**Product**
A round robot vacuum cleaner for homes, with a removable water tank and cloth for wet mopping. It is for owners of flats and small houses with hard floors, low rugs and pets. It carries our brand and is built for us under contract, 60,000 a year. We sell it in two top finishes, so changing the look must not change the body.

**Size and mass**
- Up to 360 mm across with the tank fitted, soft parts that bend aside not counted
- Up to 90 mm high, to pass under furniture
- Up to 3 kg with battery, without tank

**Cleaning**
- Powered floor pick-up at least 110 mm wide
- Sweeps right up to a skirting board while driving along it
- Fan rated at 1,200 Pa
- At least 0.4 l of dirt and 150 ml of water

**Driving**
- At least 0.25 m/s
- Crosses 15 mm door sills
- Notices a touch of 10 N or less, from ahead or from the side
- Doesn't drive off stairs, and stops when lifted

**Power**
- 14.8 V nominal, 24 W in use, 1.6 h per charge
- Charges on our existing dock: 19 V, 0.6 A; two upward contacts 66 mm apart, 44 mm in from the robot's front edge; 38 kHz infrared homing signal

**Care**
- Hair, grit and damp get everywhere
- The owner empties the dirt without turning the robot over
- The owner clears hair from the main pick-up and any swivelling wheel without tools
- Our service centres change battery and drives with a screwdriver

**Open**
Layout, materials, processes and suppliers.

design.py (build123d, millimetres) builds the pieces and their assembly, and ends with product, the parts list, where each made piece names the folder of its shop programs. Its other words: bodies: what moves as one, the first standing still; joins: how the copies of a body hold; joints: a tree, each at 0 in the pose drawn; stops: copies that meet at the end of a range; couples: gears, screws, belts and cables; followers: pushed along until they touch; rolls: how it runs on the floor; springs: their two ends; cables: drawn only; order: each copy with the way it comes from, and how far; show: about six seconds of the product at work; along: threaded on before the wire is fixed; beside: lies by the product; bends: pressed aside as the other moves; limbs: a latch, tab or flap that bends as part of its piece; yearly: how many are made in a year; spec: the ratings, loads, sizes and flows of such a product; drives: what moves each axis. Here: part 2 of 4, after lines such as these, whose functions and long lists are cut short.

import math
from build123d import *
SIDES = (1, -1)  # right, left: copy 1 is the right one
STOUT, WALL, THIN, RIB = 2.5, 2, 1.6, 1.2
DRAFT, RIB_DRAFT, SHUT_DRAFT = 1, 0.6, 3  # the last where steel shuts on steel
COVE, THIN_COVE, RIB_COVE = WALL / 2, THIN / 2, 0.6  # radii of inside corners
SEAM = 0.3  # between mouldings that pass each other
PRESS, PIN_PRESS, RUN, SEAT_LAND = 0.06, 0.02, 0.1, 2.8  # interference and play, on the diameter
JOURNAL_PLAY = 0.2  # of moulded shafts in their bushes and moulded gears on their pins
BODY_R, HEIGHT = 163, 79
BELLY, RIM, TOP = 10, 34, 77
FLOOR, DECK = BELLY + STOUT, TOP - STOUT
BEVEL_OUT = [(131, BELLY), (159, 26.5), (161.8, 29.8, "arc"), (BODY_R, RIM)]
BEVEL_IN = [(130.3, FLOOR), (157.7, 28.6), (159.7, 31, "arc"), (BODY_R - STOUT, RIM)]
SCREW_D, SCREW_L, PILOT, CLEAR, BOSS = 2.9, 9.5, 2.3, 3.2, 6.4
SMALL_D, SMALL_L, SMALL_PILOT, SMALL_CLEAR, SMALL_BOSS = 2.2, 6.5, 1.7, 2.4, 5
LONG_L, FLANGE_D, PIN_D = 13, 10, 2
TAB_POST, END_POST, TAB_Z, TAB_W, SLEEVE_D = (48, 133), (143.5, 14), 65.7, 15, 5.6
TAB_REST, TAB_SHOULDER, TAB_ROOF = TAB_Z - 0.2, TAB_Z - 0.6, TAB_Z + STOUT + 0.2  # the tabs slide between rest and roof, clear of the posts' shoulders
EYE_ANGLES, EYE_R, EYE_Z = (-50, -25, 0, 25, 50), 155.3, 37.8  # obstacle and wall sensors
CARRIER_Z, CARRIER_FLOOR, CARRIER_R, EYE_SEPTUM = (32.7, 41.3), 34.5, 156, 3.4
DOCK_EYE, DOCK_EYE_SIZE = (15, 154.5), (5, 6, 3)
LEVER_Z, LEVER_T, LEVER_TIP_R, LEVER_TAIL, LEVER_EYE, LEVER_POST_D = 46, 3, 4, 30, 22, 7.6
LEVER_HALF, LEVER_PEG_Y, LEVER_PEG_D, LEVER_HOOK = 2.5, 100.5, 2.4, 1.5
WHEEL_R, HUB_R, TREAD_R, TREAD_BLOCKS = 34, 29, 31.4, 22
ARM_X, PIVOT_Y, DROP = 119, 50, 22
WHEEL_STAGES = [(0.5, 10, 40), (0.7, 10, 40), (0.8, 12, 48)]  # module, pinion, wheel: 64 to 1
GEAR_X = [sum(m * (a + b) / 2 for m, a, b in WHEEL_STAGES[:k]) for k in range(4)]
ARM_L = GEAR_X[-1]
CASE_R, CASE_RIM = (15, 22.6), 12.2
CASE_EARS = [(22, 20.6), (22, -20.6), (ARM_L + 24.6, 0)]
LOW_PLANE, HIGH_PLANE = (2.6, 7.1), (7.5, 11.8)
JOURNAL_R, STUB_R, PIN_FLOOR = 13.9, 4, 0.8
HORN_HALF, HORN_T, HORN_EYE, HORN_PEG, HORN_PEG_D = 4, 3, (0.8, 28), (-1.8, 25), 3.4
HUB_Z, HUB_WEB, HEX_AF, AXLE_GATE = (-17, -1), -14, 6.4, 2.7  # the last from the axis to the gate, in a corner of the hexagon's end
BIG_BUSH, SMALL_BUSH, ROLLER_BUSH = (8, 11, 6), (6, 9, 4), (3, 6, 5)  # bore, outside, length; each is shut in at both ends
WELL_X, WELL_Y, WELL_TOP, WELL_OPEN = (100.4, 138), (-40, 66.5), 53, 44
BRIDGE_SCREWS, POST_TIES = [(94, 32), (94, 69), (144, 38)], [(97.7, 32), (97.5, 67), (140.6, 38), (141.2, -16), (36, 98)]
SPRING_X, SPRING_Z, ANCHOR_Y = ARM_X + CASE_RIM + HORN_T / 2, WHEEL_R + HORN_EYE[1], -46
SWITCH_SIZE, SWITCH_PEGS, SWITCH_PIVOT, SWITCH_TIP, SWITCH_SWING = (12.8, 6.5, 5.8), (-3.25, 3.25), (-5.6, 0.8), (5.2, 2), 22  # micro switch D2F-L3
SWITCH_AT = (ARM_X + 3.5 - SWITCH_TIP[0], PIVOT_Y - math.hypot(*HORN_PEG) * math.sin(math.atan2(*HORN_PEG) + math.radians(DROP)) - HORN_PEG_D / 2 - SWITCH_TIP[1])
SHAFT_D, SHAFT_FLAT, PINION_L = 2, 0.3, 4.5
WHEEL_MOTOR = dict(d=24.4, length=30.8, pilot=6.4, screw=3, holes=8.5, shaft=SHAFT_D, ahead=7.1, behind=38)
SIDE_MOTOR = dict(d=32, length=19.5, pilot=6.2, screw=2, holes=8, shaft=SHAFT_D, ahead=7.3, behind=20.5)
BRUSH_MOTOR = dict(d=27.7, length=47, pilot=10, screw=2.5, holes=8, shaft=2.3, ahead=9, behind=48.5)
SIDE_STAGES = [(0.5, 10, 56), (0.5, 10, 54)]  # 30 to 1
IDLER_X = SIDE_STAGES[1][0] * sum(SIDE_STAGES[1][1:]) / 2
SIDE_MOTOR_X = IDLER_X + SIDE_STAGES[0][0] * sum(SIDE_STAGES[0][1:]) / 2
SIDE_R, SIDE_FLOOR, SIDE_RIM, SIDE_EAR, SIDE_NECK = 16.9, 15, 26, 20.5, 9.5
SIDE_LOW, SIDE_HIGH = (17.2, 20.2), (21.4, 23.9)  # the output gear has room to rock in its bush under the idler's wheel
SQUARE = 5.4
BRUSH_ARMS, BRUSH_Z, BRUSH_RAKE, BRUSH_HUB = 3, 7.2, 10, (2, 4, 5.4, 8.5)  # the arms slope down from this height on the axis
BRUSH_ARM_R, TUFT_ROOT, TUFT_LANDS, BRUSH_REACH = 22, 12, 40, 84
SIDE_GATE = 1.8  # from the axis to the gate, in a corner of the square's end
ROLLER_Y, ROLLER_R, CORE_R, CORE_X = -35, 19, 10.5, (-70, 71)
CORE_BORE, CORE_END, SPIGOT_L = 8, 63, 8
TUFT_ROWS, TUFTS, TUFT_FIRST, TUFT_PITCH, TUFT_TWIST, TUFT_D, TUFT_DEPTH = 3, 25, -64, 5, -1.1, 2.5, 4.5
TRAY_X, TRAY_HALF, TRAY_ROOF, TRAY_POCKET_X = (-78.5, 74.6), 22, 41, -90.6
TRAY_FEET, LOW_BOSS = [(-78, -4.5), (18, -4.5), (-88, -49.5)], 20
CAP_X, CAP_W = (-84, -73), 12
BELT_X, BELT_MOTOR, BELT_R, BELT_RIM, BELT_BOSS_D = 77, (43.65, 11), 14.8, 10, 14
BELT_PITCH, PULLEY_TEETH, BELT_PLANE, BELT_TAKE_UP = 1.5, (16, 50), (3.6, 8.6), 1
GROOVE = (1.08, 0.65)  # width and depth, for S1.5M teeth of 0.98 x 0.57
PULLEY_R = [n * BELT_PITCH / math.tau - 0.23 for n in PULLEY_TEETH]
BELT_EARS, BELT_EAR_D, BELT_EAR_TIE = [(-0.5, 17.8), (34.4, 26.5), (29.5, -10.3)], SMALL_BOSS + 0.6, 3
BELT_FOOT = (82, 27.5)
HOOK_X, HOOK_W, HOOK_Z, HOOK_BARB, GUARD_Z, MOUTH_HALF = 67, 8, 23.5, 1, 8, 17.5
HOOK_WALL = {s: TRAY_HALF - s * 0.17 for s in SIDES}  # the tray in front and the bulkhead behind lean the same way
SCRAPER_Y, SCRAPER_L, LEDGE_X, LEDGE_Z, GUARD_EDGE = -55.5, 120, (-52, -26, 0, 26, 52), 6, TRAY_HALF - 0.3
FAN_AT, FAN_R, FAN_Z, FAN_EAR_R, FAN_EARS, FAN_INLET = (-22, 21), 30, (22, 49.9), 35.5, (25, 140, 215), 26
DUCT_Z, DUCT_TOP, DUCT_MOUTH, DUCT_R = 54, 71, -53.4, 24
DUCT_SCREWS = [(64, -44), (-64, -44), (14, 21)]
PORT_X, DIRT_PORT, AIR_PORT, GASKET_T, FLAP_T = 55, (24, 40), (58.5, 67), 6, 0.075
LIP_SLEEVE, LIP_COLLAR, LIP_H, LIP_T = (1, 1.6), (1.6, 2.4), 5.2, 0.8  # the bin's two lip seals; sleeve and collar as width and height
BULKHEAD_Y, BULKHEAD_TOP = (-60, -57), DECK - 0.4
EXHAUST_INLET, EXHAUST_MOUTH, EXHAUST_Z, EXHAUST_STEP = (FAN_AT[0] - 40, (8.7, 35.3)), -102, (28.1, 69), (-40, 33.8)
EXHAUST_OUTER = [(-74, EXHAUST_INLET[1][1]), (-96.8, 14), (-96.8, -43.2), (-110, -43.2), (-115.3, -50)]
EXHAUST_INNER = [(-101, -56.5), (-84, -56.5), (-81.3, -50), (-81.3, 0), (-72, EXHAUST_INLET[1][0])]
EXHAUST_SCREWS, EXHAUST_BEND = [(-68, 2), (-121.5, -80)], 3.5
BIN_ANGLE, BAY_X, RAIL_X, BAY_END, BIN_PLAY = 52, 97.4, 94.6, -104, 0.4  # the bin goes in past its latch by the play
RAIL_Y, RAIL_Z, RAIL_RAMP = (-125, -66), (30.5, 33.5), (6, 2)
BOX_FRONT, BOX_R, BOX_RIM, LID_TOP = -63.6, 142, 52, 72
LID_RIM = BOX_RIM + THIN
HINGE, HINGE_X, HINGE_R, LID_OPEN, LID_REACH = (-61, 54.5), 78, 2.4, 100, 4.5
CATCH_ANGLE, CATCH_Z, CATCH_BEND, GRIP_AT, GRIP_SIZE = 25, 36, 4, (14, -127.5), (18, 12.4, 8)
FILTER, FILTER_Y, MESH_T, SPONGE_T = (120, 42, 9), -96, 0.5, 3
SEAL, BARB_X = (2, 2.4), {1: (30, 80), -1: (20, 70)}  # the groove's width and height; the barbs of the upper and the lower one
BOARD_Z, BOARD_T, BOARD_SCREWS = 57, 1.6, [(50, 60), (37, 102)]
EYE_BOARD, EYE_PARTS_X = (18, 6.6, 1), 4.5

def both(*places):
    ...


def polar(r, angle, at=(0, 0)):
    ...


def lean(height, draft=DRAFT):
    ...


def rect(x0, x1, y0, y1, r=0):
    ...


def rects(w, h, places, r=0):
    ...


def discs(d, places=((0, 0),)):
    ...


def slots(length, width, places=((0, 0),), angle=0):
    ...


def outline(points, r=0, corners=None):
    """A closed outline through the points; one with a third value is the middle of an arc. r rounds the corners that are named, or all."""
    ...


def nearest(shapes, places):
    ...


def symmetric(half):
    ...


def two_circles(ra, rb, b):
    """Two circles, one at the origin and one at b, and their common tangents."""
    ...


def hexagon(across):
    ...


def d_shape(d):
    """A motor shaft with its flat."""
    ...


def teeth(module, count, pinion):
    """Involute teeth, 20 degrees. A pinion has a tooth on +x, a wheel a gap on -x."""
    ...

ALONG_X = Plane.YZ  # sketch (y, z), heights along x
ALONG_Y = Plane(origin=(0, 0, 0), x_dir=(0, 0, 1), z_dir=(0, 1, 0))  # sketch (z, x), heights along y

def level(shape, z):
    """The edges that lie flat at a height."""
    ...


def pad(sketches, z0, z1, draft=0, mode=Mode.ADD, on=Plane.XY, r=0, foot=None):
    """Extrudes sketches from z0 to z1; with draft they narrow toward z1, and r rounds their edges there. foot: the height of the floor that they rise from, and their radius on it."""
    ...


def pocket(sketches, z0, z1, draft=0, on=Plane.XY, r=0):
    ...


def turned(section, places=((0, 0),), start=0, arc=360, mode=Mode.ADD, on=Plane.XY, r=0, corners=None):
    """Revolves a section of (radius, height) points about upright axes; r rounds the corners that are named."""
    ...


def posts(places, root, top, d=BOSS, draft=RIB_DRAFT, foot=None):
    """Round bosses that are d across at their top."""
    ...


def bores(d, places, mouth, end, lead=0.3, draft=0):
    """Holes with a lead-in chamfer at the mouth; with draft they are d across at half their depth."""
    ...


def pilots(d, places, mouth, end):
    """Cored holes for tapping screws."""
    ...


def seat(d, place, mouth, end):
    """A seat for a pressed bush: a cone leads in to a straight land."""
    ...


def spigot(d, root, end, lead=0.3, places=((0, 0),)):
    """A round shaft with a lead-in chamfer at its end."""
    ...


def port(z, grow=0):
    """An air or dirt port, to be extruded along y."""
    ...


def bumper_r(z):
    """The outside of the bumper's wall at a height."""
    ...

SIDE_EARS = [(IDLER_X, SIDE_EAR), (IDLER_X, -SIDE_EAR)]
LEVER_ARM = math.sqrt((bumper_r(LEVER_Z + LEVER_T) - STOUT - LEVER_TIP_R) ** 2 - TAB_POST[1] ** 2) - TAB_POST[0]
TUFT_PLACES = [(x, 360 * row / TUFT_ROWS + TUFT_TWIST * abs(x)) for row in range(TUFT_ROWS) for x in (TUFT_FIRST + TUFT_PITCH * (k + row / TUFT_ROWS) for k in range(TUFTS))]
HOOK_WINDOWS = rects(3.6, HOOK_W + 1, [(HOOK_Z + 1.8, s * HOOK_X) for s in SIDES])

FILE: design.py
def make_sensor_carrier():
    """Lies in the window's flange and aims its sensors. A wall stands between each emitter and its receiver, and a fin shades each dock receiver from the other side"""
    (bottom, top), (w, _, t), (x, y), (dock_w, dock_h, dock_t) = CARRIER_Z, EYE_BOARD, DOCK_EYE, DOCK_EYE_SIZE
    turns = [Rot(0, 0, -angle) for angle in EYE_ANGLES]
    with BuildPart() as part:
        turned([(CARRIER_R, bottom), (BODY_R, bottom), (BODY_R, CARRIER_FLOOR), (CARRIER_R, CARRIER_FLOOR)], start=90 - EYE_ANGLES[-1], arc=2 * EYE_ANGLES[-1])
        pad([turn * rect(-w / 2 - THIN, w / 2 + THIN, EYE_R - t - 1.4, BODY_R) for turn in turns], bottom, top, RIB_DRAFT)
        pad([rect(s * (w / 2 + 1), s * (x + dock_w / 2 + THIN), y - dock_t - 1.4, BODY_R) for s in SIDES], bottom, top, RIB_DRAFT)
        turned([(0, bottom), (bumper_r(bottom) - STOUT, bottom), (bumper_r(top) - STOUT, top), (0, top)], mode=Mode.INTERSECT)
        room = [rect(-w / 2 - 0.15, w / 2 + 0.15, EYE_R - t - 0.15, EYE_R + 0.15), rect(-w / 2 + 1.2, w / 2 - 1.2, EYE_R - 5, EYE_R),
                *[rect(s * (EYE_SEPTUM / 2 - 0.1), s * (w / 2 - 1.2), EYE_R - 0.5, BODY_R) for s in SIDES]]
        pocket([turn * (room[0] + room[1:]) for turn in turns], top, CARRIER_FLOOR, RIB_DRAFT)
        for s in SIDES:
            room = [rect(s * (x - dock_w / 2 - 0.15), s * (x + dock_w / 2 + 0.15), y - dock_t - 0.15, y + 0.15), rect(s * (x - 1.5), s * (x + 1.5), y - 6, y - 1),
                    outline([(s * (x + dx), y + dy) for dx, dy in [(-1, -1), (1.6, -1), (1.6, 1.3), (6, 1.3), (6, 8), (-1, 8)]])]
            pocket([room[0] + room[1:], rect(s * (w / 2 + THIN - 0.2), s * (x - 2.6), y + 1.4, BODY_R)], top, top - 0.2 - dock_h, RIB_DRAFT)
    return part.part


def make_bumper_lever():
    """Its tip pushes the bumper out; its flag breaks a light beam when the bumper is hit"""
    with BuildPart() as part:
        pad([slots(LEVER_ARM + LEVER_TAIL + 1, 2 * LEVER_HALF, [((LEVER_ARM - LEVER_TAIL - 4) / 2, 0)]), discs(2 * LEVER_TIP_R, [(LEVER_ARM, 0)])], 0, LEVER_T)
        pad(discs(LEVER_POST_D + 3.6), 0, TAB_REST - LEVER_Z, RIB_DRAFT)  # the bumper's front tab slides on this hub
        pad(rects(1.4, 3.6, [(-LEVER_TAIL, 0)]), LEVER_T, LEVER_T + 5, DRAFT)
        pocket(discs(LEVER_POST_D + SEAM), 0, TAB_Z - LEVER_Z, RIB_DRAFT)
        spigot(LEVER_PEG_D, LEVER_T, BOARD_Z - LEVER_Z - 0.4, places=[(-LEVER_EYE, 0)])  # the main board keeps the spring's hook on
    return part.part


# ---------------------------------------------------------------- drive wheels
def make_wheel_case():
    shoulder, end = WELL_X[0] - ARM_X + 0.1, BAY_X - ARM_X
    with BuildPart() as part:
        pad(two_circles(*CASE_R, (ARM_L, 0)), CASE_RIM, 0, DRAFT)
        pad(discs(SMALL_BOSS + 0.6, CASE_EARS), CASE_RIM, CASE_RIM - 7, DRAFT)
        pocket(two_circles(CASE_R[0] - THIN, CASE_R[1] - THIN, (ARM_L, 0)), CASE_RIM, WALL, DRAFT, r=THIN_COVE)
        pilots(SMALL_PILOT, CASE_EARS, CASE_RIM, CASE_RIM - 7)
        # the motor's sleeve, whose end is the arm's inner journal
        r = WHEEL_MOTOR["d"] / 2
        inside, outside = (r + 0.05, 0), (CASE_R[0] - 0.25, 0)
        turned([inside, (r - 1, 0), (r - 1, 0.5), (outside[0], 0.5), outside, (CASE_R[0] - 0.55, shoulder), (JOURNAL_R, shoulder), (JOURNAL_R, end + 0.4), (JOURNAL_R - 0.3, end), (r + 0.4, end)],
               r=THIN_COVE, corners=[inside])
        turned([outside, (CASE_R[0] - 0.55, shoulder), (JOURNAL_R, 0.5), (CASE_R[0] + 1, 0.5), (CASE_R[0] + 1, 0)], start=-75, arc=150, r=COVE, corners=[outside])
        pocket([discs(WHEEL_MOTOR["pilot"] + RUN), discs(WHEEL_MOTOR["screw"] + 0.3, [(0, s * WHEEL_MOTOR["holes"]) for s in SIDES])], 0, WALL)
        pins = [(x, 0) for x in GEAR_X[1:3]]
        pad(discs(4.6, pins), WALL, LOW_PLANE[0] - 0.2)
        bores(PIN_D - PIN_PRESS, pins, LOW_PLANE[0] - 0.2, PIN_FLOOR)
        posts([(ARM_L, 0)], 0.5, WALL - BIG_BUSH[2], BIG_BUSH[1] + 4, DRAFT, foot=(0, COVE))
        seat(BIG_BUSH[1], (ARM_L, 0), WALL, WALL - BIG_BUSH[2])
    return part.part


def make_left_wheel_cover():
    top, pins = CASE_RIM + WALL, [(x, 0) for x in GEAR_X[1:3]]
    with BuildPart() as part:
        pad([two_circles(*CASE_R, (ARM_L, 0)), discs(SMALL_BOSS + 0.6, CASE_EARS)], CASE_RIM, top)
        lap = [two_circles(CASE_R[0] - k, CASE_R[1] - k, (ARM_L, 0)) for k in (THIN + 0.1, THIN + 1.1)]
        pad(lap[0] - lap[1], CASE_RIM, CASE_RIM - 1.2)
        # the horn takes the spring and meets the bridge at the end of the drop, where its peg presses the lift switch
        pad(outline(symmetric([(HORN_HALF, 8), (HORN_HALF, HORN_EYE[1] + 1), (HORN_HALF - 2, HORN_EYE[1] + 3.5)])), CASE_RIM, CASE_RIM + HORN_T)
        pocket(discs(2, [HORN_EYE]), CASE_RIM, CASE_RIM + HORN_T)
        posts([HORN_PEG], CASE_RIM, 0, HORN_PEG_D - 0.1)
        shoulder = WELL_X[1] - ARM_X + 0.05
        turned([(0, top), (STUB_R + 1.2, top), (STUB_R + 1.1, shoulder), (STUB_R, shoulder), (STUB_R, shoulder + 2.7), (STUB_R - 0.3, shoulder + 3), (0, shoulder + 3)])
        pocket(discs(4.8), shoulder + 3, top, DRAFT)
        posts([(0, 0)], CASE_RIM, WHEEL_MOTOR["ahead"] + 0.5, 3)
        pad(discs(4.6, pins), CASE_RIM - 0.2, top + WALL)
        bores(PIN_D + 0.05, pins, CASE_RIM - 0.2, top + 0.8)
        posts([(ARM_L, 0)], top, CASE_RIM + SMALL_BUSH[2] + 1.4, SMALL_BUSH[1] + 3.6, DRAFT)
        bores(SMALL_BUSH[1] - PRESS, [(ARM_L, 0)], CASE_RIM, CASE_RIM + SMALL_BUSH[2])
        pocket(discs(SMALL_CLEAR, CASE_EARS), CASE_RIM, top)
    return part.part


def make_right_wheel_cover():
    with BuildPart() as part:
        add(make_left_wheel_cover())
        mirror(about=Plane.XZ, mode=Mode.REPLACE)
    return part.part


def make_motor_pinion():
    """The shaft's flat drives it, and a post in its gearbox keeps it on."""
    with BuildPart() as part:
        pad(teeth(*WHEEL_STAGES[0][:2], True), 0, PINION_L)
        pocket(d_shape(SHAFT_D - 0.04), 0, PINION_L)
    return part.part


def make_first_gear():
    with BuildPart() as part:
        pad(teeth(WHEEL_STAGES[0][0], WHEEL_STAGES[0][2], False), LOW_PLANE[0] + 0.8, LOW_PLANE[1] - 0.7)
        pad(teeth(*WHEEL_STAGES[1][:2], True), LOW_PLANE[1] - 0.7, HIGH_PLANE[1])
        pad(discs(4.6), LOW_PLANE[0], LOW_PLANE[0] + 0.8)
        bores(PIN_D + JOURNAL_PLAY, [(0, 0)], LOW_PLANE[0], HIGH_PLANE[1])
    return part.part


def make_second_gear():
    with BuildPart() as part:
        pad(teeth(WHEEL_STAGES[1][0], WHEEL_STAGES[1][2], False), HIGH_PLANE[0], HIGH_PLANE[1] - 0.5)
        pad(teeth(*WHEEL_STAGES[2][:2], True), LOW_PLANE[0], HIGH_PLANE[0])
        pocket(discs(22) - discs(5), HIGH_PLANE[1], HIGH_PLANE[0] + WALL)
        pad(discs(5), HIGH_PLANE[1] - 0.5, HIGH_PLANE[1])
        bores(PIN_D + JOURNAL_PLAY, [(0, 0)], LOW_PLANE[0], HIGH_PLANE[1])
    return part.part


def make_axle_gear():
    """The last gear, in one with the wheel's axle and its hexagon."""
    neck, end = WALL - BIG_BUSH[2] - 0.6, HUB_WEB + WALL
    with BuildPart() as part:
        pad(teeth(WHEEL_STAGES[2][0], WHEEL_STAGES[2][2], False), *LOW_PLANE)
        pocket(discs(31) - discs(9), LOW_PLANE[1], LOW_PLANE[0] + 2.2)
        pad(discs(10), WALL + 0.2, LOW_PLANE[0])
        spigot(BIG_BUSH[0] - JOURNAL_PLAY, WALL + 0.2, neck, 0.15)
        pad(hexagon(HEX_AF), neck, end, RIB_DRAFT)
        pad(discs(SMALL_BUSH[0] + 1.6), LOW_PLANE[1], CASE_RIM - 0.2, DRAFT)
        spigot(SMALL_BUSH[0] - JOURNAL_PLAY, CASE_RIM - 0.2, CASE_RIM + SMALL_BUSH[2] - 0.4)
        pilots(PILOT, [(0, 0)], end, end + SCREW_L)
        pocket(discs(3.4), CASE_RIM + SMALL_BUSH[2], end + SCREW_L + THIN, RIB_DRAFT)
    return part.part


def make_wheel_hub():
    z0, z1 = HUB_Z
    under, over = [(8, HUB_WEB), (11, z0)], [(HUB_R - WALL - 0.2, z0 + WALL), (11.8, z0 + WALL), (8.8, HUB_WEB + WALL)]
    with BuildPart() as part:
        pad([Rot(0, 0, 60 * k + 30) * rect(4.5, HUB_R - 1.2, -0.75, 0.75) for k in range(6)], z0 + 1, -8, DRAFT, foot=(z0 + WALL, RIB_COVE))
        turned([(0, z0), (0, HUB_WEB + 1), (8.4, HUB_WEB + 1), (11.4, z0 + 1), (11.4, z0)], mode=Mode.SUBTRACT)
        turned([(0, HUB_WEB), *under, (HUB_R - 0.2, z0), (HUB_R, z1), (HUB_R - WALL, z1), *over, (0, HUB_WEB + WALL)], r=COVE, corners=under + over)
        posts([(0, 0)], HUB_WEB + 1, -5, 11, DRAFT, foot=(HUB_WEB + WALL, COVE))
        pocket(hexagon(HEX_AF + 0.08), -5, HUB_WEB + WALL, RIB_DRAFT)
        pocket(discs(CLEAR), HUB_WEB, HUB_WEB + WALL)
        pocket(discs(1.5, [polar(AXLE_GATE, 60 * k) for k in range(6)]), HUB_WEB + WALL, HUB_WEB + WALL - 0.6, DRAFT)  # room for the axle's gate, whichever way the hub goes on
    return part.part


def make_tyre():
    z0, z1 = HUB_Z
    middle, step = (z0 + z1) / 2, 360 / TREAD_BLOCKS
    with BuildPart() as part:
        turned([(HUB_R - 0.2, z0), (TREAD_R - 0.2, z0), (TREAD_R, middle), (TREAD_R - 0.2, z1), (HUB_R, z1)])
        for end in (z0, z1):  # the blocks run right across as bars, so that a sill's edge gets in between them
            block = outline([polar(TREAD_R - 1, -0.36 * step), polar(WHEEL_R, -0.3 * step), (WHEEL_R, 0, "arc"), polar(WHEEL_R, 0.3 * step), polar(TREAD_R - 1, 0.36 * step)])
            pad([Rot(0, 0, (k + 0.5) * step) * block for k in range(TREAD_BLOCKS)], middle, end, RIB_DRAFT)
    return part.part


def make_right_wheel_bridge():
    """Closes both saddles, ends the arm's drop and carries the lift switch."""
    top = WELL_TOP + WALL
    low_stop = HORN_HALF / math.cos(math.radians(DROP)) + lean(top - WHEEL_R, DROP)
    with BuildPart() as part:
        pad(outline([(89.5, 27), (100, 27), (100, 31.3), (148.5, 31.3), (148.5, 43), (141, 56), (138, 67), (100, 67), (100, 73.5), (89.5, 73.5)], 2), WELL_TOP, top)
        for r, half, x in ((JOURNAL_R + 0.2, 10, BAY_X + 1.6), (STUB_R + 0.2, 3.4, WELL_X[1] + 1.4)):
            with BuildPart():
                pad(rect(x - 1, x + 1, PIVOT_Y - half, PIVOT_Y + half), WELL_TOP, WHEEL_R + 1, RIB_DRAFT)
                pocket(discs(2 * r, [(PIVOT_Y, WHEEL_R)]), x - 2, x + 2, on=ALONG_X)
        peg = PIVOT_Y - HORN_PEG[0]
        pocket([rect(SPRING_X - 2, SPRING_X + 2, PIVOT_Y - low_stop, PIVOT_Y + HORN_HALF + 1.5), rect(ARM_X - 1, SPRING_X, peg - 3, peg + 3, 1), discs(CLEAR, BRIDGE_SCREWS)], WELL_TOP, top)
        spigot(PIN_D + 0.04, top, top + SWITCH_SIZE[2], places=[(SWITCH_AT[0] + x, SWITCH_AT[1] - 5) for x in SWITCH_PEGS])
    return part.part


def make_left_wheel_bridge():
    with BuildPart() as part:
        add(make_right_wheel_bridge())
        mirror(about=Plane.YZ, mode=Mode.REPLACE)
    return part.part


# ---------------------------------------------------------------- side brushes
def side_outline(r):
    return slots(SIDE_MOTOR_X + 2 * r, 2 * r, [(SIDE_MOTOR_X / 2, 0)])


def side_ears():
    return slots(2 * SIDE_EAR + 7, 7, [(IDLER_X, 0)], 90)


def make_side_case():
    """The side gearbox's lower half"""
    floor = SIDE_FLOOR + THIN
    with BuildPart() as part:
        pad(side_outline(SIDE_R), SIDE_RIM, SIDE_FLOOR, DRAFT, r=THIN_COVE + THIN)
        pad(side_ears(), SIDE_RIM, SIDE_RIM - WALL)
        pocket(side_outline(SIDE_R - THIN), SIDE_RIM, floor, DRAFT, r=THIN_COVE)
        posts([(0, 0)], SIDE_LOW[0] - 0.2, SIDE_NECK, BIG_BUSH[1] + 3.6, DRAFT)
        fillet(nearest(level(part, SIDE_FLOOR), [(-BIG_BUSH[1] / 2, 0, SIDE_FLOOR)]), THIN_COVE)
        seat(BIG_BUSH[1], (0, 0), SIDE_LOW[0] - 0.2, SIDE_LOW[0] - 0.2 - BIG_BUSH[2])
        pocket(discs(BIG_BUSH[0] + 0.6), SIDE_NECK, SIDE_LOW[0])
        pad(discs(4.6, [(IDLER_X, 0)]), floor + 0.2, SIDE_FLOOR - WALL)
        posts([(SIDE_MOTOR_X, 0)], floor, SIDE_RIM + THIN - SIDE_MOTOR["ahead"] - 0.5, 3)
        bores(PIN_D - PIN_PRESS, [(IDLER_X, 0)], floor + 0.2, SIDE_FLOOR - 0.6)
        pocket(discs(CLEAR, SIDE_EARS), SIDE_RIM - WALL, SIDE_RIM)
    return part.part


def make_side_lid():
    """The side gearbox's upper half, which carries the motor"""
    top = SIDE_RIM + THIN
    with BuildPart() as part:
        pad([side_outline(SIDE_R), side_ears()], SIDE_RIM, top)
        pad(side_outline(SIDE_R - THIN - 0.1) - side_outline(SIDE_R - THIN - 1.1), SIDE_RIM, SIDE_RIM - 1.5)
        pad(discs(4.6, [(IDLER_X, 0)]), SIDE_RIM, SIDE_HIGH[1] + 0.5)
        bores(PIN_D + 0.05, [(IDLER_X, 0)], SIDE_HIGH[1] + 0.5, SIDE_RIM + 0.6)
        pocket([discs(CLEAR, SIDE_EARS), discs(SIDE_MOTOR["pilot"] + RUN, [(SIDE_MOTOR_X, 0)]),
                discs(SIDE_MOTOR["screw"] + 0.3, [(SIDE_MOTOR_X, s * SIDE_MOTOR["holes"]) for s in SIDES])], SIDE_RIM, top)
    return part.part


def make_side_idler():
    """The side gearbox's middle gear"""
    with BuildPart() as part:
        pad(teeth(SIDE_STAGES[0][0], SIDE_STAGES[0][2], False), *SIDE_HIGH)
        pad(teeth(*SIDE_STAGES[1][:2], True), SIDE_LOW[0] - 0.2, SIDE_HIGH[0])
        pocket(discs(23) - discs(4.6), SIDE_HIGH[1], SIDE_HIGH[0] + THIN)
        pad(discs(4.6), SIDE_HIGH[1], SIDE_HIGH[1] + 0.3)
        bores(PIN_D + JOURNAL_PLAY, [(0, 0)], SIDE_HIGH[1] + 0.3, SIDE_LOW[0] - 0.2)
    return part.part


def make_side_output_gear():
    """Its shaft ends in the brush's square"""
    with BuildPart() as part:
        pad(teeth(SIDE_STAGES[1][0], SIDE_STAGES[1][2], False), *SIDE_LOW)
        pocket(discs(22) - discs(8), SIDE_LOW[1], SIDE_LOW[0] + 1.8)
        r = (BIG_BUSH[0] - JOURNAL_PLAY) / 2
        turned([(0, SIDE_LOW[0]), (r, SIDE_LOW[0]), (r, SIDE_NECK + 1), (r - 0.1, BRUSH_HUB[3]), (0, BRUSH_HUB[3])])
        pad(rects(SQUARE, SQUARE, [(0, 0)], 0.5), BRUSH_HUB[3], BRUSH_HUB[2], RIB_DRAFT)
        pilots(SMALL_PILOT, [(0, 0)], BRUSH_HUB[2], BRUSH_HUB[2] + SMALL_L)
        pocket(discs(4.4), SIDE_LOW[1], BRUSH_HUB[2] + SMALL_L + 1.4, DRAFT)
    return part.part


def brush_arm(k):
    """Its z runs outward and down along an arm."""
    return Plane(Rot(0, 0, 360 * k / BRUSH_ARMS) * Pos(0, 0, BRUSH_Z) * Rot(0, 90 + BRUSH_RAKE, 0))


def make_side_brush_hub():
    """Three soft arms that slope toward the floor, moulded over the tufts."""
    bottom, head, seat, top = BRUSH_HUB
    with BuildPart() as part:
        turned([(0, bottom), (7, bottom), (9.9, 3, "arc"), (11, BRUSH_Z - lean(11, BRUSH_RAKE)), (10.7, top - 1), (9.7, top), (0, top)])
        for k in range(BRUSH_ARMS):
            turned([(0, 8.5), (2.6, 8.5), (2.3, BRUSH_ARM_R - 1.5), (1.6, BRUSH_ARM_R), (0, BRUSH_ARM_R)], on=brush_arm(k))
            pocket(discs(TUFT_D), TUFT_ROOT, BRUSH_ARM_R, on=brush_arm(k))
        pocket(rects(SQUARE + 0.1, SQUARE + 0.1, [(0, 0)], 0.5), top, seat, RIB_DRAFT)
        pocket(discs(SMALL_CLEAR), head, seat)
        pocket(discs(1.7, both((SIDE_GATE, SIDE_GATE), (SIDE_GATE, -SIDE_GATE))), seat, seat - 0.6, DRAFT)  # room for the shaft's gate, whichever way the hub goes on
        pocket(discs(5.4), bottom, head)
    return part.part


def make_side_tuft():
    """Drawn as the floor bends it; free, it runs straight on, and its tip stands 8 mm lower."""
    with BuildPart() as part:
        pad(discs(TUFT_D), TUFT_ROOT, BRUSH_ARM_R + 1, on=brush_arm(0))
        with BuildSketch(brush_arm(0).offset(BRUSH_ARM_R + 1)):
            Circle(TUFT_D / 2)
        for reach, thick, wide in ((TUFT_LANDS, 1.1, 1.8), (BRUSH_REACH - 0.1, 0.9, 3.2)):
            with BuildSketch(Plane(origin=(reach, 0, thick), x_dir=(0, 0, -1), z_dir=(1, 0, 0))):
                Ellipse(thick, wide)
        loft(ruled=True)
    return part.part


def make_felt_washer():
    """Keeps hair out of the gearbox"""
    with BuildPart() as part:
        pad(discs(14.4) - discs(BIG_BUSH[0]), 0, SIDE_NECK - BRUSH_HUB[3])
    return part.part


# ---------------------------------------------------------------- main brush
def tray_section(grow):
    front, r = ROLLER_Y + TRAY_HALF + grow, 16 + grow
    z = TRAY_ROOF + grow - r
    y = front - lean(z - FLOOR)
    return outline([(-70, FLOOR), (front, FLOOR), (y, z), (*polar(r, 46, (y - r, z)), "arc"), (y - r, z + r), (-70, z + r)])


def tray_notch():
    r = BELT_BOSS_D / 2 + 0.1
    return outline([(ROLLER_Y - r - 0.3, FLOOR - 1), (ROLLER_Y + r + 0.3, FLOOR - 1), (ROLLER_Y + r, ROLLER_R), (ROLLER_Y, ROLLER_R + r, "arc"), (ROLLER_Y - r, ROLLER_R)])


def behind_tray():
    """The bulkhead's front face and all behind it, to be extruded along x."""
    return outline([(BULKHEAD_Y[1] + lean(BELLY, RIB_DRAFT), 0), (BULKHEAD_Y[1] - lean(80, RIB_DRAFT), 80 + BELLY), (-100, 80 + BELLY), (-100, 0)])

def tray_body(grow):
    """The tray's inside, or with its wall its outside. Its ends lean, for the mould's halves shut along them."""
    with BuildPart(mode=Mode.PRIVATE) as part:
        pad(tray_section(grow), TRAY_X[0] - 3, TRAY_X[1] + 3, on=ALONG_X)
        pad(rect(TRAY_X[0] - grow, TRAY_X[1] + grow, -68, 0), FLOOR, 60, SHUT_DRAFT, Mode.INTERSECT)
        if not grow:
            ends = part.faces().filter_by(lambda face: abs(face.normal_at().X) > 0.9)
            fillet(ends.edges().filter_by_position(Axis.Z, FLOOR + 1, 60).filter_by_position(Axis.Y, BULKHEAD_Y[1], 0), COVE)
    return part.part


def make_brush_tray():
    half = CAP_W / 2 + 0.35
    with BuildPart() as part:
        add(tray_body(WALL))
        pad(rect(TRAY_POCKET_X - WALL, TRAY_X[0] + 6, ROLLER_Y - half - WALL, ROLLER_Y + half + WALL, 3.5), FLOOR, ROLLER_R + CAP_W / 2 + WALL, DRAFT, r=COVE + WALL)
        fillet(part.edges(Select.NEW).filter_by_position(Axis.Z, FLOOR + 1, TRAY_ROOF), COVE)
        pad(discs(11, TRAY_FEET), FLOOR, LOW_BOSS + WALL, DRAFT)
        pad([rect(x - 1, x + 1, y - 7.5, y - 4) for x, y in TRAY_FEET[:2]] + [rect(TRAY_FEET[2][0] + 4, TRAY_X[0] - 1, TRAY_FEET[2][1] - 1, TRAY_FEET[2][1] + 1)], FLOOR, LOW_BOSS + 1, DRAFT)
        posts(DUCT_SCREWS[:2], TRAY_ROOF + WALL - 0.5, DUCT_Z, foot=(TRAY_ROOF + WALL, COVE))
        add(tray_body(0), mode=Mode.SUBTRACT)
        pocket(rect(TRAY_POCKET_X, TRAY_X[0] + 4, ROLLER_Y - half, ROLLER_Y + half, 1.5), FLOOR, ROLLER_R + CAP_W / 2 + 0.1, DRAFT, r=COVE)
        pocket(discs(BOSS + 0.6, TRAY_FEET), FLOOR, LOW_BOSS, DRAFT)
        pocket(discs(CLEAR, TRAY_FEET), LOW_BOSS, LOW_BOSS + WALL)
        pilots(PILOT, DUCT_SCREWS[:2], DUCT_Z, TRAY_ROOF + WALL)
        pocket(tray_notch(), TRAY_X[1] - 2, TRAY_X[1] + 3, on=ALONG_X)
        pocket(HOOK_WINDOWS, ROLLER_Y + TRAY_HALF - 2, ROLLER_Y + TRAY_HALF + WALL, on=ALONG_Y)
        pocket(behind_tray(), -100, 100, on=ALONG_X)
    return part.part


def make_roller_socket():
    """The roller's driven end, cemented to the core."""
    z1, r = CORE_X[1], (CORE_BORE - RUN) / 2
    with BuildPart() as part:
        turned([(0, CORE_END), (CORE_R - 0.1, CORE_END), (CORE_R, z1 - WALL), (CORE_R + 3, z1 - WALL), (CORE_R + 3, z1 - 0.3), (CORE_R, z1), (0, z1)])
        turned([(r - 1.6, CORE_END), (r, CORE_END), (r - 0.08, CORE_END - SPIGOT_L + 0.4), (r - 0.4, CORE_END - SPIGOT_L), (r - 1.5, CORE_END - SPIGOT_L)])
        pocket(rects(SQUARE + 2 * RUN, SQUARE + 2 * RUN, [(0, 0)], 0.5), z1, CORE_END + WALL, RIB_DRAFT)  # keyed by the pulley's square
        turned([(5.6, z1), (5.7, CORE_END + WALL), (8.3, CORE_END + WALL), (8.4, z1)], mode=Mode.SUBTRACT)
    return part.part


def tuft_place(z, angle):
    return Rot(0, 0, angle) * Pos(0, 0, z) * Rot(0, 90, 0)


def make_roller_core():
    """Thick-walled tube: each tuft has a blind hole with solid plastic round its staple."""
    with BuildPart() as part:
        pad(discs(2 * CORE_R) - discs(CORE_BORE), CORE_X[0], CORE_END)
        floor = CORE_R - TUFT_DEPTH
        with BuildPart(mode=Mode.PRIVATE) as hole:
            turned([(0, floor - lean(TUFT_D / 2, 31)), (TUFT_D / 2, floor), (TUFT_D / 2, CORE_R + 1), (0, CORE_R + 1)])
        with Locations(*[tuft_place(*place) for place in TUFT_PLACES]):
            add(hole.part, mode=Mode.SUBTRACT)
    return part.part


def make_roller_tuft():
    """Drawn to the length that the floor leaves it; free, it stands 1 mm further out"""
    with BuildPart() as part:
        pad(discs(TUFT_D + 0.04), CORE_R - TUFT_DEPTH, CORE_R + 0.1)
        with BuildSketch(Plane.XY.offset(CORE_R + 0.1)):
            Circle(TUFT_D / 2 + 0.02)
        with BuildSketch(Plane.XY.offset(ROLLER_R - 0.1)):
            Circle(1.8)
        loft()
    return part.part


def make_roller_plug():
    z, r = CORE_X[0], (CORE_BORE - RUN) / 2
    with BuildPart() as part:
        turned([(0, z - WALL), (CORE_R + 3, z - WALL), (CORE_R + 3, z), (r, z), (r - 0.08, z + SPIGOT_L - 0.4), (r - 0.4, z + SPIGOT_L), (0, z + SPIGOT_L)])
        bores(ROLLER_BUSH[0] - PRESS, [(0, 0)], z - WALL, z + 6)
    return part.part


def make_roller_end_cap():
    z0, z1 = CAP_X
    with BuildPart() as part:
        pad(rects(CAP_W, CAP_W, [(0, 0)], 3), z1, z0, RIB_DRAFT)
        seat(ROLLER_BUSH[1], (0, 0), z1, z1 - ROLLER_BUSH[2])
        pocket(discs(4), z1, z1 - 7.5)
        pocket(rects(8, 8, [(0, 0)], 2), z0, z0 + 2)
    return part.part


def belt_outline(r):
    return two_circles(r, r, BELT_MOTOR)


BRUSH_MOTOR_TURN = math.degrees(math.atan2(BELT_MOTOR[1], BELT_MOTOR[0]))
BRUSH_MOTOR_SCREWS = [polar(BRUSH_MOTOR["holes"], BRUSH_MOTOR_TURN + s * 90, BELT_MOTOR) for s in SIDES]
BELT_FOOT_AT = (BELT_FOOT[0] - BELT_X, BELT_FOOT[1] - ROLLER_Y)  # the foot's hole in the case's own (z, x)


def belt_ears():
    """Each ear runs into the wall at its full width"""
    ear = slots(BELT_EAR_D + BELT_EAR_TIE, BELT_EAR_D, [(BELT_EAR_TIE / 2, 0)])
    return [Pos(x, y) * Rot(0, 0, BRUSH_MOTOR_TURN - math.copysign(90, y)) * ear for x, y in BELT_EARS]


def make_belt_case():
    foot = LOW_BOSS - ROLLER_R
    with BuildPart() as part:
        pad(belt_outline(BELT_R), BELT_RIM, 0, DRAFT)
        pad(belt_ears(), BELT_RIM, BELT_RIM - 7, DRAFT)
        pad(rect(BELT_MOTOR[0] + 6, BELT_FOOT_AT[1] + 4.5, foot - 0.05, foot + WALL + 0.05), BELT_RIM, 0.5, RIB_DRAFT)
        pocket(belt_outline(BELT_R - THIN), BELT_RIM, WALL, DRAFT, r=THIN_COVE)
        pilots(SMALL_PILOT, BELT_EARS, BELT_RIM, BELT_RIM - 7)
        pad(discs(BELT_BOSS_D), 0, WALL - BIG_BUSH[2], DRAFT)
        seat(BIG_BUSH[1], (0, 0), WALL, WALL - BIG_BUSH[2])
        for d, places in ((BRUSH_MOTOR["pilot"] + RUN, [BELT_MOTOR]), (BRUSH_MOTOR["screw"] + 0.3, BRUSH_MOTOR_SCREWS)):  # the motor slides to tension the belt
            pocket(slots(d + BELT_TAKE_UP, d, places, BRUSH_MOTOR_TURN), 0, WALL)
        pocket(discs(CLEAR, [BELT_FOOT_AT]), foot - 1, foot + 3, on=ALONG_Y)
    return part.part


def make_belt_cover():
    top = BELT_RIM + THIN
    with BuildPart() as part:
        pad([belt_outline(BELT_R), *belt_ears()], BELT_RIM, top)
        pad(belt_outline(BELT_R - THIN - 0.1) - belt_outline(BELT_R - THIN - 1.1), BELT_RIM, BELT_RIM - 1)
        posts([(0, 0)], top, BELT_RIM + SMALL_BUSH[2] + 1.4, SMALL_BUSH[1] + 3.6, DRAFT)
        bores(SMALL_BUSH[1] - PRESS, [(0, 0)], BELT_RIM, BELT_RIM + SMALL_BUSH[2])
        pocket(discs(SMALL_CLEAR, BELT_EARS), BELT_RIM, top)
    return part.part


def pulley_teeth(k):
    """Grooves for an S1.5M belt."""
    r, step, points = PULLEY_R[k], 360 / PULLEY_TEETH[k], []
    half, deep = math.degrees(GROOVE[0] / 2 / r), GROOVE[1]
    for n in range(PULLEY_TEETH[k]):
        groove = [(r, -half), (r - 0.4 * deep, -0.9 * half), (r - deep, 0, "arc"), (r - 0.4 * deep, 0.9 * half), (r, half), (r, step / 2, "arc")]
        points += [(*polar(radius, n * step + angle), *arc) for radius, angle, *arc in groove]
    return outline(points)


def make_roller_pulley():
    neck, end = WALL - BIG_BUSH[2] - 0.6, CORE_X[1] - 5 - BELT_X
    with BuildPart() as part:
        pad(pulley_teeth(1), *BELT_PLANE)
        pad(discs(2 * PULLEY_R[1] + 1.6), LOW_PLANE[0], BELT_PLANE[0])
        pocket(discs(19.4), BELT_PLANE[1], LOW_PLANE[0] + WALL, DRAFT)
        pad(discs(10), WALL + 0.2, LOW_PLANE[0])
        spigot(BIG_BUSH[0] - JOURNAL_PLAY, WALL + 0.2, neck, 0.1)
        pad(rects(SQUARE, SQUARE, [(0, 0)], 0.5), neck, end, RIB_DRAFT)
        pad(discs(SMALL_BUSH[0] + 1.6), LOW_PLANE[0] + WALL, BELT_RIM - 0.2, DRAFT)
        spigot(SMALL_BUSH[0] - JOURNAL_PLAY, BELT_RIM - 0.2, BELT_RIM + SMALL_BUSH[2] - 0.4)
        pocket(discs(3.4), BELT_RIM + SMALL_BUSH[2], end + THIN, RIB_DRAFT)
    return part.part


def make_motor_pulley():
    """Its two flanges guide the belt."""
    with BuildPart() as part:
        pad(pulley_teeth(0), *BELT_PLANE)
        for face, s in zip(BELT_PLANE, (-1, 1)):
            pad(discs(2 * PULLEY_R[0] + 2.8), face, face + s * 0.8)
        pocket(d_shape(BRUSH_MOTOR["shaft"] - 0.02), 0, BELT_RIM)
    return part.part


def make_belt():
    """Its teeth are left off"""
    with BuildPart() as part:
        pad(two_circles(PULLEY_R[1] + 0.6, PULLEY_R[0] + 0.6, BELT_MOTOR) - two_circles(PULLEY_R[1], PULLEY_R[0], BELT_MOTOR), BELT_PLANE[0] + 0.4, BELT_PLANE[0] + 4.4)
    return part.part


def hook_gaps():
    return rects(HOOK_W + 1, 8, both(*[(HOOK_X, s * (HOOK_WALL[s] + 3.65)) for s in SIDES]))


def ledge_windows():
    return rects(8.6, 1.4, [(x, SCRAPER_Y - ROLLER_Y + 0.8) for x in LEDGE_X])


def across_hooks(s, section):
    """A section drawn across the two hooks of one edge, which narrow toward their tips."""
    with BuildPart(mode=Mode.PRIVATE) as part:
        pad(outline([(s * (HOOK_WALL[s] + y), z) for y, z in section]), -HOOK_X - HOOK_W, HOOK_X + HOOK_W, on=ALONG_X)
        pad(rects(HOOK_W, 14, both((HOOK_X, s * GUARD_EDGE))), BELLY, HOOK_Z + 5, SHUT_DRAFT, Mode.INTERSECT)
    return part.part


HOOK_FACE = [(-0.35, BELLY), (-0.2, HOOK_Z - 0.1), (HOOK_BARB, HOOK_Z + 1.1)]  # up to the barb's tip


def make_brush_guard():
    """Snaps in under the roller and holds its end cap; its ramped hooks let go at a pull. Its own origin is under the roller's axis."""
    edge, scraper = GUARD_EDGE, SCRAPER_Y - ROLLER_Y
    with BuildPart() as part:
        pad(rect(TRAY_POCKET_X - 3, TRAY_X[1] + 1.5, -TRAY_HALF - 3, TRAY_HALF + 3, 3), GUARD_Z, BELLY)
        pocket(rect(CORE_X[0] - 2.6, CORE_X[1] + 0.6, -MOUTH_HALF, MOUTH_HALF, 2), GUARD_Z, BELLY, 2)
        pocket(hook_gaps(), GUARD_Z, BELLY)
        pad([rect(TRAY_X[0] + SEAM, TRAY_X[0] + 1.8, -edge, edge), *rects(2 * HOOK_X - 14, RIB, [(0, s * (TRAY_HALF - RUN - RIB / 2)) for s in SIDES])], BELLY, FLOOR)
        for s in SIDES:
            add(across_hooks(s, [(-1.75, BELLY), *HOOK_FACE, (HOOK_BARB, HOOK_Z + 1.5), (-0.6, HOOK_Z + 4), (-1.45, HOOK_Z + 4)]))
        pad([rect(CAP_X[0] + 1, TRAY_X[0] + 1, y - 0.8, y + 0.8) for y in (-2, 2)], BELLY, ROLLER_R - CAP_W / 2 - 0.05, DRAFT)
        pad(rect(CAP_X[0] - 2.2, CAP_X[0] - 0.2, -5, 5), BELLY, ROLLER_R + 2, DRAFT)
        pad([rect(-SCRAPER_L / 2 - 1.5, SCRAPER_L / 2 + 1.5, scraper - 2.4, scraper + 2.9), rect(-SCRAPER_L / 2, SCRAPER_L / 2, MOUTH_HALF + 0.2, MOUTH_HALF + 2.2)], GUARD_Z, GUARD_Z - 3, 2)
        pocket(rect(-SCRAPER_L / 2 - 0.1, SCRAPER_L / 2 + 0.1, scraper - 0.93, scraper + 1.43), GUARD_Z - 3, GUARD_Z, RIB_DRAFT)
        for x in LEDGE_X:  # ramps take the front rib over a threshold
            pad(outline([(MOUTH_HALF + 2, GUARD_Z), (MOUTH_HALF + 2, GUARD_Z - 3), (TRAY_HALF + 3, GUARD_Z)]), x - THIN / 2, x + THIN / 2, on=ALONG_X)
        pad(rects(8, 1, [(x, scraper + 1.4) for x in LEDGE_X]), GUARD_Z - 3, LEDGE_Z)  # the scraper's barb snaps over these ledges
        pocket(ledge_windows(), BELLY, LEDGE_Z, DRAFT)
    return part.part


SCRAPER_SECTION = [(-0.9, GUARD_Z), (-0.9, 4.4), (2.6, 0.5), (3.2, 0.9), (0.9, 4.8), (0.9, LEDGE_Z + 0.1), (1.4, LEDGE_Z + 0.1), (1.4, LEDGE_Z + 0.6), (0.7, GUARD_Z)]


def make_scraper():
    with BuildPart() as part:
        pad(outline(SCRAPER_SECTION), -SCRAPER_L / 2, SCRAPER_L / 2, on=ALONG_X)
    return part.part


# ---------------------------------------------------------------- fan duct and seals
def duct_outline(inset, mouth=DUCT_MOUTH):
    r, half = DUCT_R - inset, PORT_X + WALL - inset
    points = [(half, mouth), (half, -38 - inset / 2), polar(r, 48, FAN_AT), (*polar(r, 105, FAN_AT), "arc"), polar(r, 168, FAN_AT), (-half, -38), (-half, mouth)]
    return outline(points, 8 - inset, [*points[1:3], *points[4:6]])


def duct_ears():
    return [slots(18, 8, [(x - math.copysign(5, x), y)]) for x, y in DUCT_SCREWS[:2]] + [slots(26, 8, [(DUCT_SCREWS[2][0] - 9, DUCT_SCREWS[2][1])])]


def make_duct_base():
    with BuildPart() as part:
        pad([duct_outline(0), *duct_ears()], DUCT_Z, DUCT_Z + WALL)
        pad(duct_outline(WALL + 0.15) - duct_outline(WALL + 1.35, DUCT_MOUTH - 1), DUCT_Z + WALL, DUCT_Z + WALL + 1.5)
        pad(discs(FAN_INLET + 2.8, [FAN_AT]), DUCT_Z, DUCT_Z - 2.5)
        pocket([discs(FAN_INLET, [FAN_AT]), discs(CLEAR, DUCT_SCREWS)], DUCT_Z - 3, DUCT_Z + WALL)
    return part.part


def behind_hood():
    """All that lies behind the hood's mouth, which leans, for the mould's halves shut across it; to be extruded along x."""
    rim = DUCT_Z + WALL
    return outline([(DUCT_MOUTH, rim), (DUCT_MOUTH + lean(HEIGHT - rim, SHUT_DRAFT), HEIGHT), (-70, HEIGHT), (-70, rim)])


def make_duct_hood():
    rim = DUCT_Z + WALL
    with BuildPart() as part:
        pad(duct_outline(0, DUCT_MOUTH - 6), rim, DUCT_TOP, DRAFT, r=COVE + WALL)
        pad(duct_ears(), rim, rim + THIN)
        pocket(duct_outline(WALL, DUCT_MOUTH - 4), rim, DUCT_TOP - WALL, DRAFT, r=COVE)
        pocket(behind_hood(), -70, 70, on=ALONG_X)
        pocket(discs(CLEAR, DUCT_SCREWS), rim, rim + THIN)
    return part.part


def exhaust_outline(inset=0, through=0):
    """From the fan's nozzle past the left wheel into the room behind the bin; through: how far both open ends run on."""
    (x, (y0, y1)), mouth = EXHAUST_INLET, EXHAUST_MOUTH - through
    with BuildSketch() as sketch:
        add(outline([(x + through, y0), (x + through, y1), *EXHAUST_OUTER, (EXHAUST_OUTER[-1][0], mouth), (EXHAUST_INNER[0][0], mouth), *EXHAUST_INNER]))
        hollow = [EXHAUST_OUTER[2], EXHAUST_INNER[0], *EXHAUST_INNER[3:]]
        fillet(nearest(sketch.vertices(), hollow), COVE)
        fillet(nearest(sketch.vertices(), [corner for corner in EXHAUST_OUTER + EXHAUST_INNER if corner not in hollow]), EXHAUST_BEND)
        if inset:
            offset(amount=-inset, kind=Kind.INTERSECTION)
    return sketch.sketch


def exhaust_ears():
    (x0, y0), (x1, y1) = EXHAUST_SCREWS
    return [slots(11.5, 8, [(x0, y0 + 1.75)], 90) + rect(x0 - 4, x0 + 4, y0, EXHAUST_INLET[1][0] + 1), slots(11.5, 8, [(x1 + 1.75, y1)]) + rect(x1, EXHAUST_OUTER[-1][0] + 1, y1 - 4, y1 + 4)]


def beyond_exhaust():
    """All that lies beyond the duct's two open ends. They lean, for the mould's halves shut across them."""
    (bottom, top), (x, (y0, y1)) = EXHAUST_Z, EXHAUST_INLET
    mouth = rect(EXHAUST_OUTER[-1][0] - 5, EXHAUST_INNER[0][0] + 5, EXHAUST_MOUTH - 10, EXHAUST_MOUTH + lean(top - bottom + 2, SHUT_DRAFT))
    with BuildPart(mode=Mode.PRIVATE) as part:
        pad([rect(x - 0.5, x + 10, y0 - 5, y1 + 5), mouth], bottom - 2, top + 1, SHUT_DRAFT)
    return part.part


def make_exhaust_duct():
    """Leads the spent air to the bin's vents. It clears the fan's nozzle, which hangs on rubber."""
    (bottom, top), (y, step), (x, (y0, y1)) = EXHAUST_Z, EXHAUST_STEP, EXHAUST_INLET

    def trough(inset, through):  # its floor steps up over the chassis's ribs
        ramp = [(y + 10 + inset / 3, bottom + inset), (y + inset / 3, step + inset)]
        with BuildPart(mode=Mode.PRIVATE) as body:
            pad(exhaust_outline(inset, through), top, bottom - 1, RIB_DRAFT)
            pocket(outline([(BODY_R, 0), (BODY_R, bottom + inset), *ramp, (-BODY_R, step + inset), (-BODY_R, 0)], EXHAUST_BEND, ramp), -BODY_R, 0, on=ALONG_X)
            floor = body.edges().filter_by_position(Axis.Z, bottom - 1, step + inset + 0.1).filter_by_position(Axis.X, -BODY_R, x - 1).filter_by_position(Axis.Y, EXHAUST_MOUTH + 1, BODY_R)
            fillet(floor.filter_by(lambda edge: not (edge.geom_type == GeomType.LINE and abs((edge % 0).X) > 0.99 and y - 2 < edge.center().Y < y + 12)), THIN_COVE + THIN - inset)
        return body.part

    with BuildPart() as part:
        add(trough(0, 2.5))
        pad(exhaust_ears(), top, top - THIN)
        add([trough(THIN, 5), beyond_exhaust()], mode=Mode.SUBTRACT)
        pocket(rect(x - 3.5, x + 3, y0 + THIN, y1 - THIN), top, bottom + THIN, RIB_DRAFT)  # square round the nozzle
        pocket(discs(CLEAR, EXHAUST_SCREWS), top, top - THIN)
    return part.part


def make_exhaust_cover():
    """Laps into the duct; its tongue closes the duct's end above the fan's nozzle."""
    top, (x, (y0, y1)) = EXHAUST_Z[1], EXHAUST_INLET
    with BuildPart() as part:
        pad([exhaust_outline(), *exhaust_ears()], top, top + THIN)
        pad(exhaust_outline(THIN + 0.15) - exhaust_outline(THIN + 0.15 + RIB), top, top - 1.5)
        pad(rect(x - THIN - 0.4, x, y0 + THIN + 0.15, y1 - THIN - 0.15), top, FAN_Z[1] - 4 + SEAM, RIB_DRAFT)
        pocket(discs(CLEAR, EXHAUST_SCREWS), top, top + THIN)
    return part.part


def port_edge(z, grow):
    """A port's outline about its own middle."""
    return rects(2 * (PORT_X + grow), z[1] - z[0] + 2 * grow, [(0, 0)], 2 + grow)


def lip_seal(z):
    """Rubber of 30 Shore A: a sleeve in the bulkhead's port, and a lip at 45 degrees that the bin folds back by 1 mm with 1.3 N. The suction draws it tighter."""
    (wide, high), flare = LIP_COLLAR, LIP_H - LIP_COLLAR[1]
    with BuildPart() as part:
        pad(port_edge(z, LIP_SLEEVE[0] - 0.05), 0, -LIP_SLEEVE[1])
        pad(port_edge(z, wide), 0, high)
        pad(port_edge(z, wide + flare), LIP_H, high, 45)
        pocket(port_edge(z, wide + flare - LIP_T * math.sqrt(2)), LIP_H, high, 45)
        pocket(port_edge(z, 0), -LIP_SLEEVE[1], high)
    return part.part


def make_air_gasket():
    return lip_seal(AIR_PORT)


def make_dirt_gasket():
    return lip_seal(DIRT_PORT)


def make_duct_gasket():
    mouth = (DUCT_Z + WALL + 0.5, DUCT_TOP - WALL - 0.5)
    with BuildPart() as part:
        pad(rects(2 * (PORT_X + GASKET_T), mouth[1] - mouth[0] + 2 * GASKET_T, [(0, 0)], 4)[0] - port_edge(mouth, 0), 0, GASKET_T)
    return part.part


def make_fan_gasket():
    with BuildPart() as part:
        pad(discs(FAN_INLET + 20) - discs(FAN_INLET + 8), 0, GASKET_T)
    return part.part


# ---------------------------------------------------------------- dust bin
def box_outline(inset, side=0):
    with BuildSketch() as sketch:
        add(rect(-BAY_X + inset + side, BAY_X - inset - side, -170, BOX_FRONT - inset))
        Circle(BOX_R - inset, mode=Mode.INTERSECT)
        fillet(sketch.vertices(), 5 - min(inset, 3.5))
    return sketch.sketch


def box_r(z):
    return BOX_R - lean(BOX_RIM - z)


def catch_place(s):
    return Rot(0, 0, s * CATCH_ANGLE)


def catch_plane(s):
    return Plane(catch_place(s) * ALONG_X.location)


def make_dust_box():
    """It holds 0.44 litre, and rides on the chassis's rails by the step in its sides"""
    step, side = RAIL_Z[1] + RUN, BAY_X - RAIL_X
    with BuildPart() as part:
        pad(box_outline(0), BOX_RIM, step, DRAFT)
        pad(box_outline(0, side), BOX_RIM, BELLY, DRAFT)
        turned([BEVEL_OUT[0], (BEVEL_OUT[0][0], 0), (BEVEL_OUT[1][0], 0), BEVEL_OUT[1]], mode=Mode.SUBTRACT)
        for s in SIDES:
            with BuildPart():  # the lid's loop snaps under this nose of two ribs, whose ramp lets go at a pull
                pad(outline([(-BOX_R + k, z) for k, z in [(1, BOX_RIM), (-2.3, BOX_RIM), (-2.1, CATCH_Z + 1.15), (0.5, CATCH_Z - 1.45), (1, CATCH_Z - 1.45)]]), -3, 3, on=catch_plane(s))
                pad([catch_place(s) * rib for rib in rects(1.4, 6, both((1.9, -BOX_R)))], BOX_RIM, CATCH_Z - 2, RIB_DRAFT, Mode.INTERSECT)
            lug = outline([(BOX_FRONT - 1, BOX_RIM), (BOX_FRONT - 1, 45), (HINGE[0] + HINGE_R, 51.5), (HINGE[0] + HINGE_R, HINGE[1]), (HINGE[0], HINGE[1] + HINGE_R, "arc"), (HINGE[0] - HINGE_R, HINGE[1]), (HINGE[0] - HINGE_R, BOX_RIM)])
            for x in (-8, 5):
                pad(lug, s * HINGE_X + x, s * HINGE_X + x + 3, on=ALONG_X)
        with BuildPart(mode=Mode.SUBTRACT) as room:
            pad(box_outline(WALL, side), BOX_RIM, FLOOR - 1, DRAFT)
            turned([(0, 0), (0, FLOOR), *BEVEL_IN[:2], (BEVEL_IN[1][0], 0)], mode=Mode.SUBTRACT, r=2 * WALL, corners=BEVEL_IN[:1])
            walls = room.faces().filter_by(lambda face: abs(face.normal_at().Z) < 0.1)
            fillet(walls.edges().filter_by_position(Axis.Z, 0, DIRT_PORT[0]), COVE)
            pad(box_outline(WALL), BOX_RIM, step + WALL, DRAFT, r=COVE)
        pocket(discs(PIN_D - PRESS, [HINGE]), -100, 100, on=ALONG_X)
        pocket(port(DIRT_PORT), BOX_FRONT + 1, BOX_FRONT - 4, on=ALONG_Y)
    return part.part


def make_inlet_flap():
    """A film that the draught lifts and that keeps the dirt in"""
    with BuildPart() as part:
        pad(rect(-PORT_X - 2, PORT_X + 2, DIRT_PORT[0] - DIRT_PORT[1] - 2, 7, 1), 0, FLAP_T)
    return part.part


def skirt_patches(s, wide, out, back):
    """Short stretches along the filter frame's upper or lower skirt."""
    skirt = WALL + SEAL[0]
    return [(box_outline(skirt - out) - box_outline(skirt + back)) & strip for strip in rects(wide, 100, both(*[(x, FILTER_Y) for x in BARB_X[s]]))]


def barb_windows(s):
    """The windows through which the mould forms the barbs."""
    middle, half = (BOX_RIM + LID_RIM) / 2, THIN / 2
    with BuildPart() as part:
        pad(skirt_patches(s, 6, 1.3, 0.09), middle - s * (half + 3), middle + s * (half + SEAL[1]), RIB_DRAFT)
    return part.part.solids()


def make_filter_frame():
    """Parts the dirt from the clean air and carries mesh, sponge and filter"""
    w, d, h = FILTER
    with BuildPart() as part:
        pad(box_outline(0.2), BOX_RIM, LID_RIM)
        for root, s in ((BOX_RIM, -1), (LID_RIM, 1)):  # a skirt for each seal, with barbs that keep it on
            pad(box_outline(WALL + SEAL[0]) - box_outline(WALL + SEAL[0] + RIB), root, root + s * 3)
            pad(skirt_patches(s, 5, 0.5, 0.5), root + s * SEAL[1], root + s * 3)
        add([*barb_windows(1), *barb_windows(-1)], mode=Mode.SUBTRACT)
        pad(rects(w + 3.6, d + 3.6, [(0, FILTER_Y)], 2.5), LID_RIM - 0.3, LID_RIM + h + 1, DRAFT, foot=(LID_RIM, THIN_COVE))
        pocket(rects(w + 0.08, d + 0.08, [(0, FILTER_Y)], 1), LID_RIM + h + 1, LID_RIM, RIB_DRAFT)
        pocket(rects(w / 3 - 4, d - 6, [(k * (w / 3 - 1), FILTER_Y) for k in (-1, 0, 1)], 2), BOX_RIM, LID_RIM)
    return part.part


def make_bin_seal():
    """A band round a skirt of the filter frame, with a lip that bears on the box or the lid"""
    inside = box_outline(WALL + SEAL[0] + 0.04)
    with BuildPart() as part:
        pad(box_outline(WALL + SEAL[0] - 1) - inside, -SEAL[1] / 2, SEAL[1] / 2)
        pad(box_outline(WALL - 0.35) - inside, -0.3, 0.3)
    return part.part


def filter_sheet(thickness):
    with BuildPart() as part:
        pad(rects(FILTER[0] - 0.3, FILTER[1] - 0.3, [(0, 0)], 1), 0, thickness)
    return part.part


def make_filter_mesh():
    return filter_sheet(MESH_T)


def make_filter_sponge():
    return filter_sheet(SPONGE_T)


LID_NOSE = polar(LID_REACH, LID_OPEN - math.degrees(math.acos((BOX_FRONT - HINGE[0]) / LID_REACH)), HINGE)  # meets the box when the lid is open
LOOP_INSIDE = [(-BOX_R - 0.1, LID_RIM), (-BOX_R - 1.15, CATCH_Z - 2), (-BOX_R - 1.85, CATCH_Z - 3.4)]  # it leans, for the mould's halves shut on it


def make_bin_lid():
    """Hinged in front, caught behind by two loops, lifted by the bar between two finger wells; the clean air leaves by its port"""
    with BuildPart() as part:
        pad(box_outline(0), LID_RIM, LID_TOP, DRAFT)
        for s in SIDES:
            knuckle = outline([(BOX_FRONT - 1, LID_RIM + 6), (BOX_FRONT - 1, LID_RIM), polar(HINGE_R, 202, HINGE), (*polar(HINGE_R, 245, HINGE), "arc"), polar(HINGE_R, 285, HINGE), LID_NOSE, polar(HINGE_R + 0.2, 50, HINGE)])
            pad(knuckle, s * HINGE_X - 4.7, s * HINGE_X + 4.7, on=ALONG_X)
            with BuildPart():
                pad(outline([(-BOX_R + 1, LID_RIM), *LOOP_INSIDE, (-BOX_R - 2.75, CATCH_Z - 3.4), (-BOX_R - 1.65, LID_RIM + 2), (-BOX_R + 1, LID_RIM + 5)]), -8, 8, on=catch_plane(s))
                pad(catch_place(s) * rect(-7.2, 7.2, -BOX_R - 4, -BOX_R + 3), CATCH_Z - 3.4, LID_TOP, RIB_DRAFT, Mode.INTERSECT)
                pocket(catch_place(s) * rect(-3.6, 3.6, -BOX_R - 4, -BOX_R + 3), LID_TOP, CATCH_Z, RIB_DRAFT)
        (w, d, deep), ceiling = GRIP_SIZE, LID_TOP - WALL
        pocket(box_outline(WALL), LID_RIM, ceiling, DRAFT, r=COVE)
        pad(rects(w + 2 * THIN, d + 2 * THIN, both(GRIP_AT), 4 + THIN), ceiling + 0.3, LID_TOP - deep - THIN, DRAFT, r=THIN_COVE + THIN, foot=(ceiling, THIN_COVE))
        pocket(rects(w, d, both(GRIP_AT), 4), LID_TOP, LID_TOP - deep, DRAFT, r=THIN_COVE)
        pad(rects(RIB + 0.2, FILTER[1], both((20, FILTER_Y))), ceiling + 0.3, LID_RIM + MESH_T + SPONGE_T + FILTER[2] + 0.1, DRAFT, foot=(ceiling, RIB_COVE))
        pocket(discs(PIN_D + 2 * RUN, [HINGE]), -100, 100, on=ALONG_X)
        pocket(port(AIR_PORT), BOX_FRONT + 1, BOX_FRONT - 4, on=ALONG_Y)
    return part.part


FASCIA_FOOT = [(box_r(19), 19), (box_r(16.8), 16.8), (142.6, 16.8)]
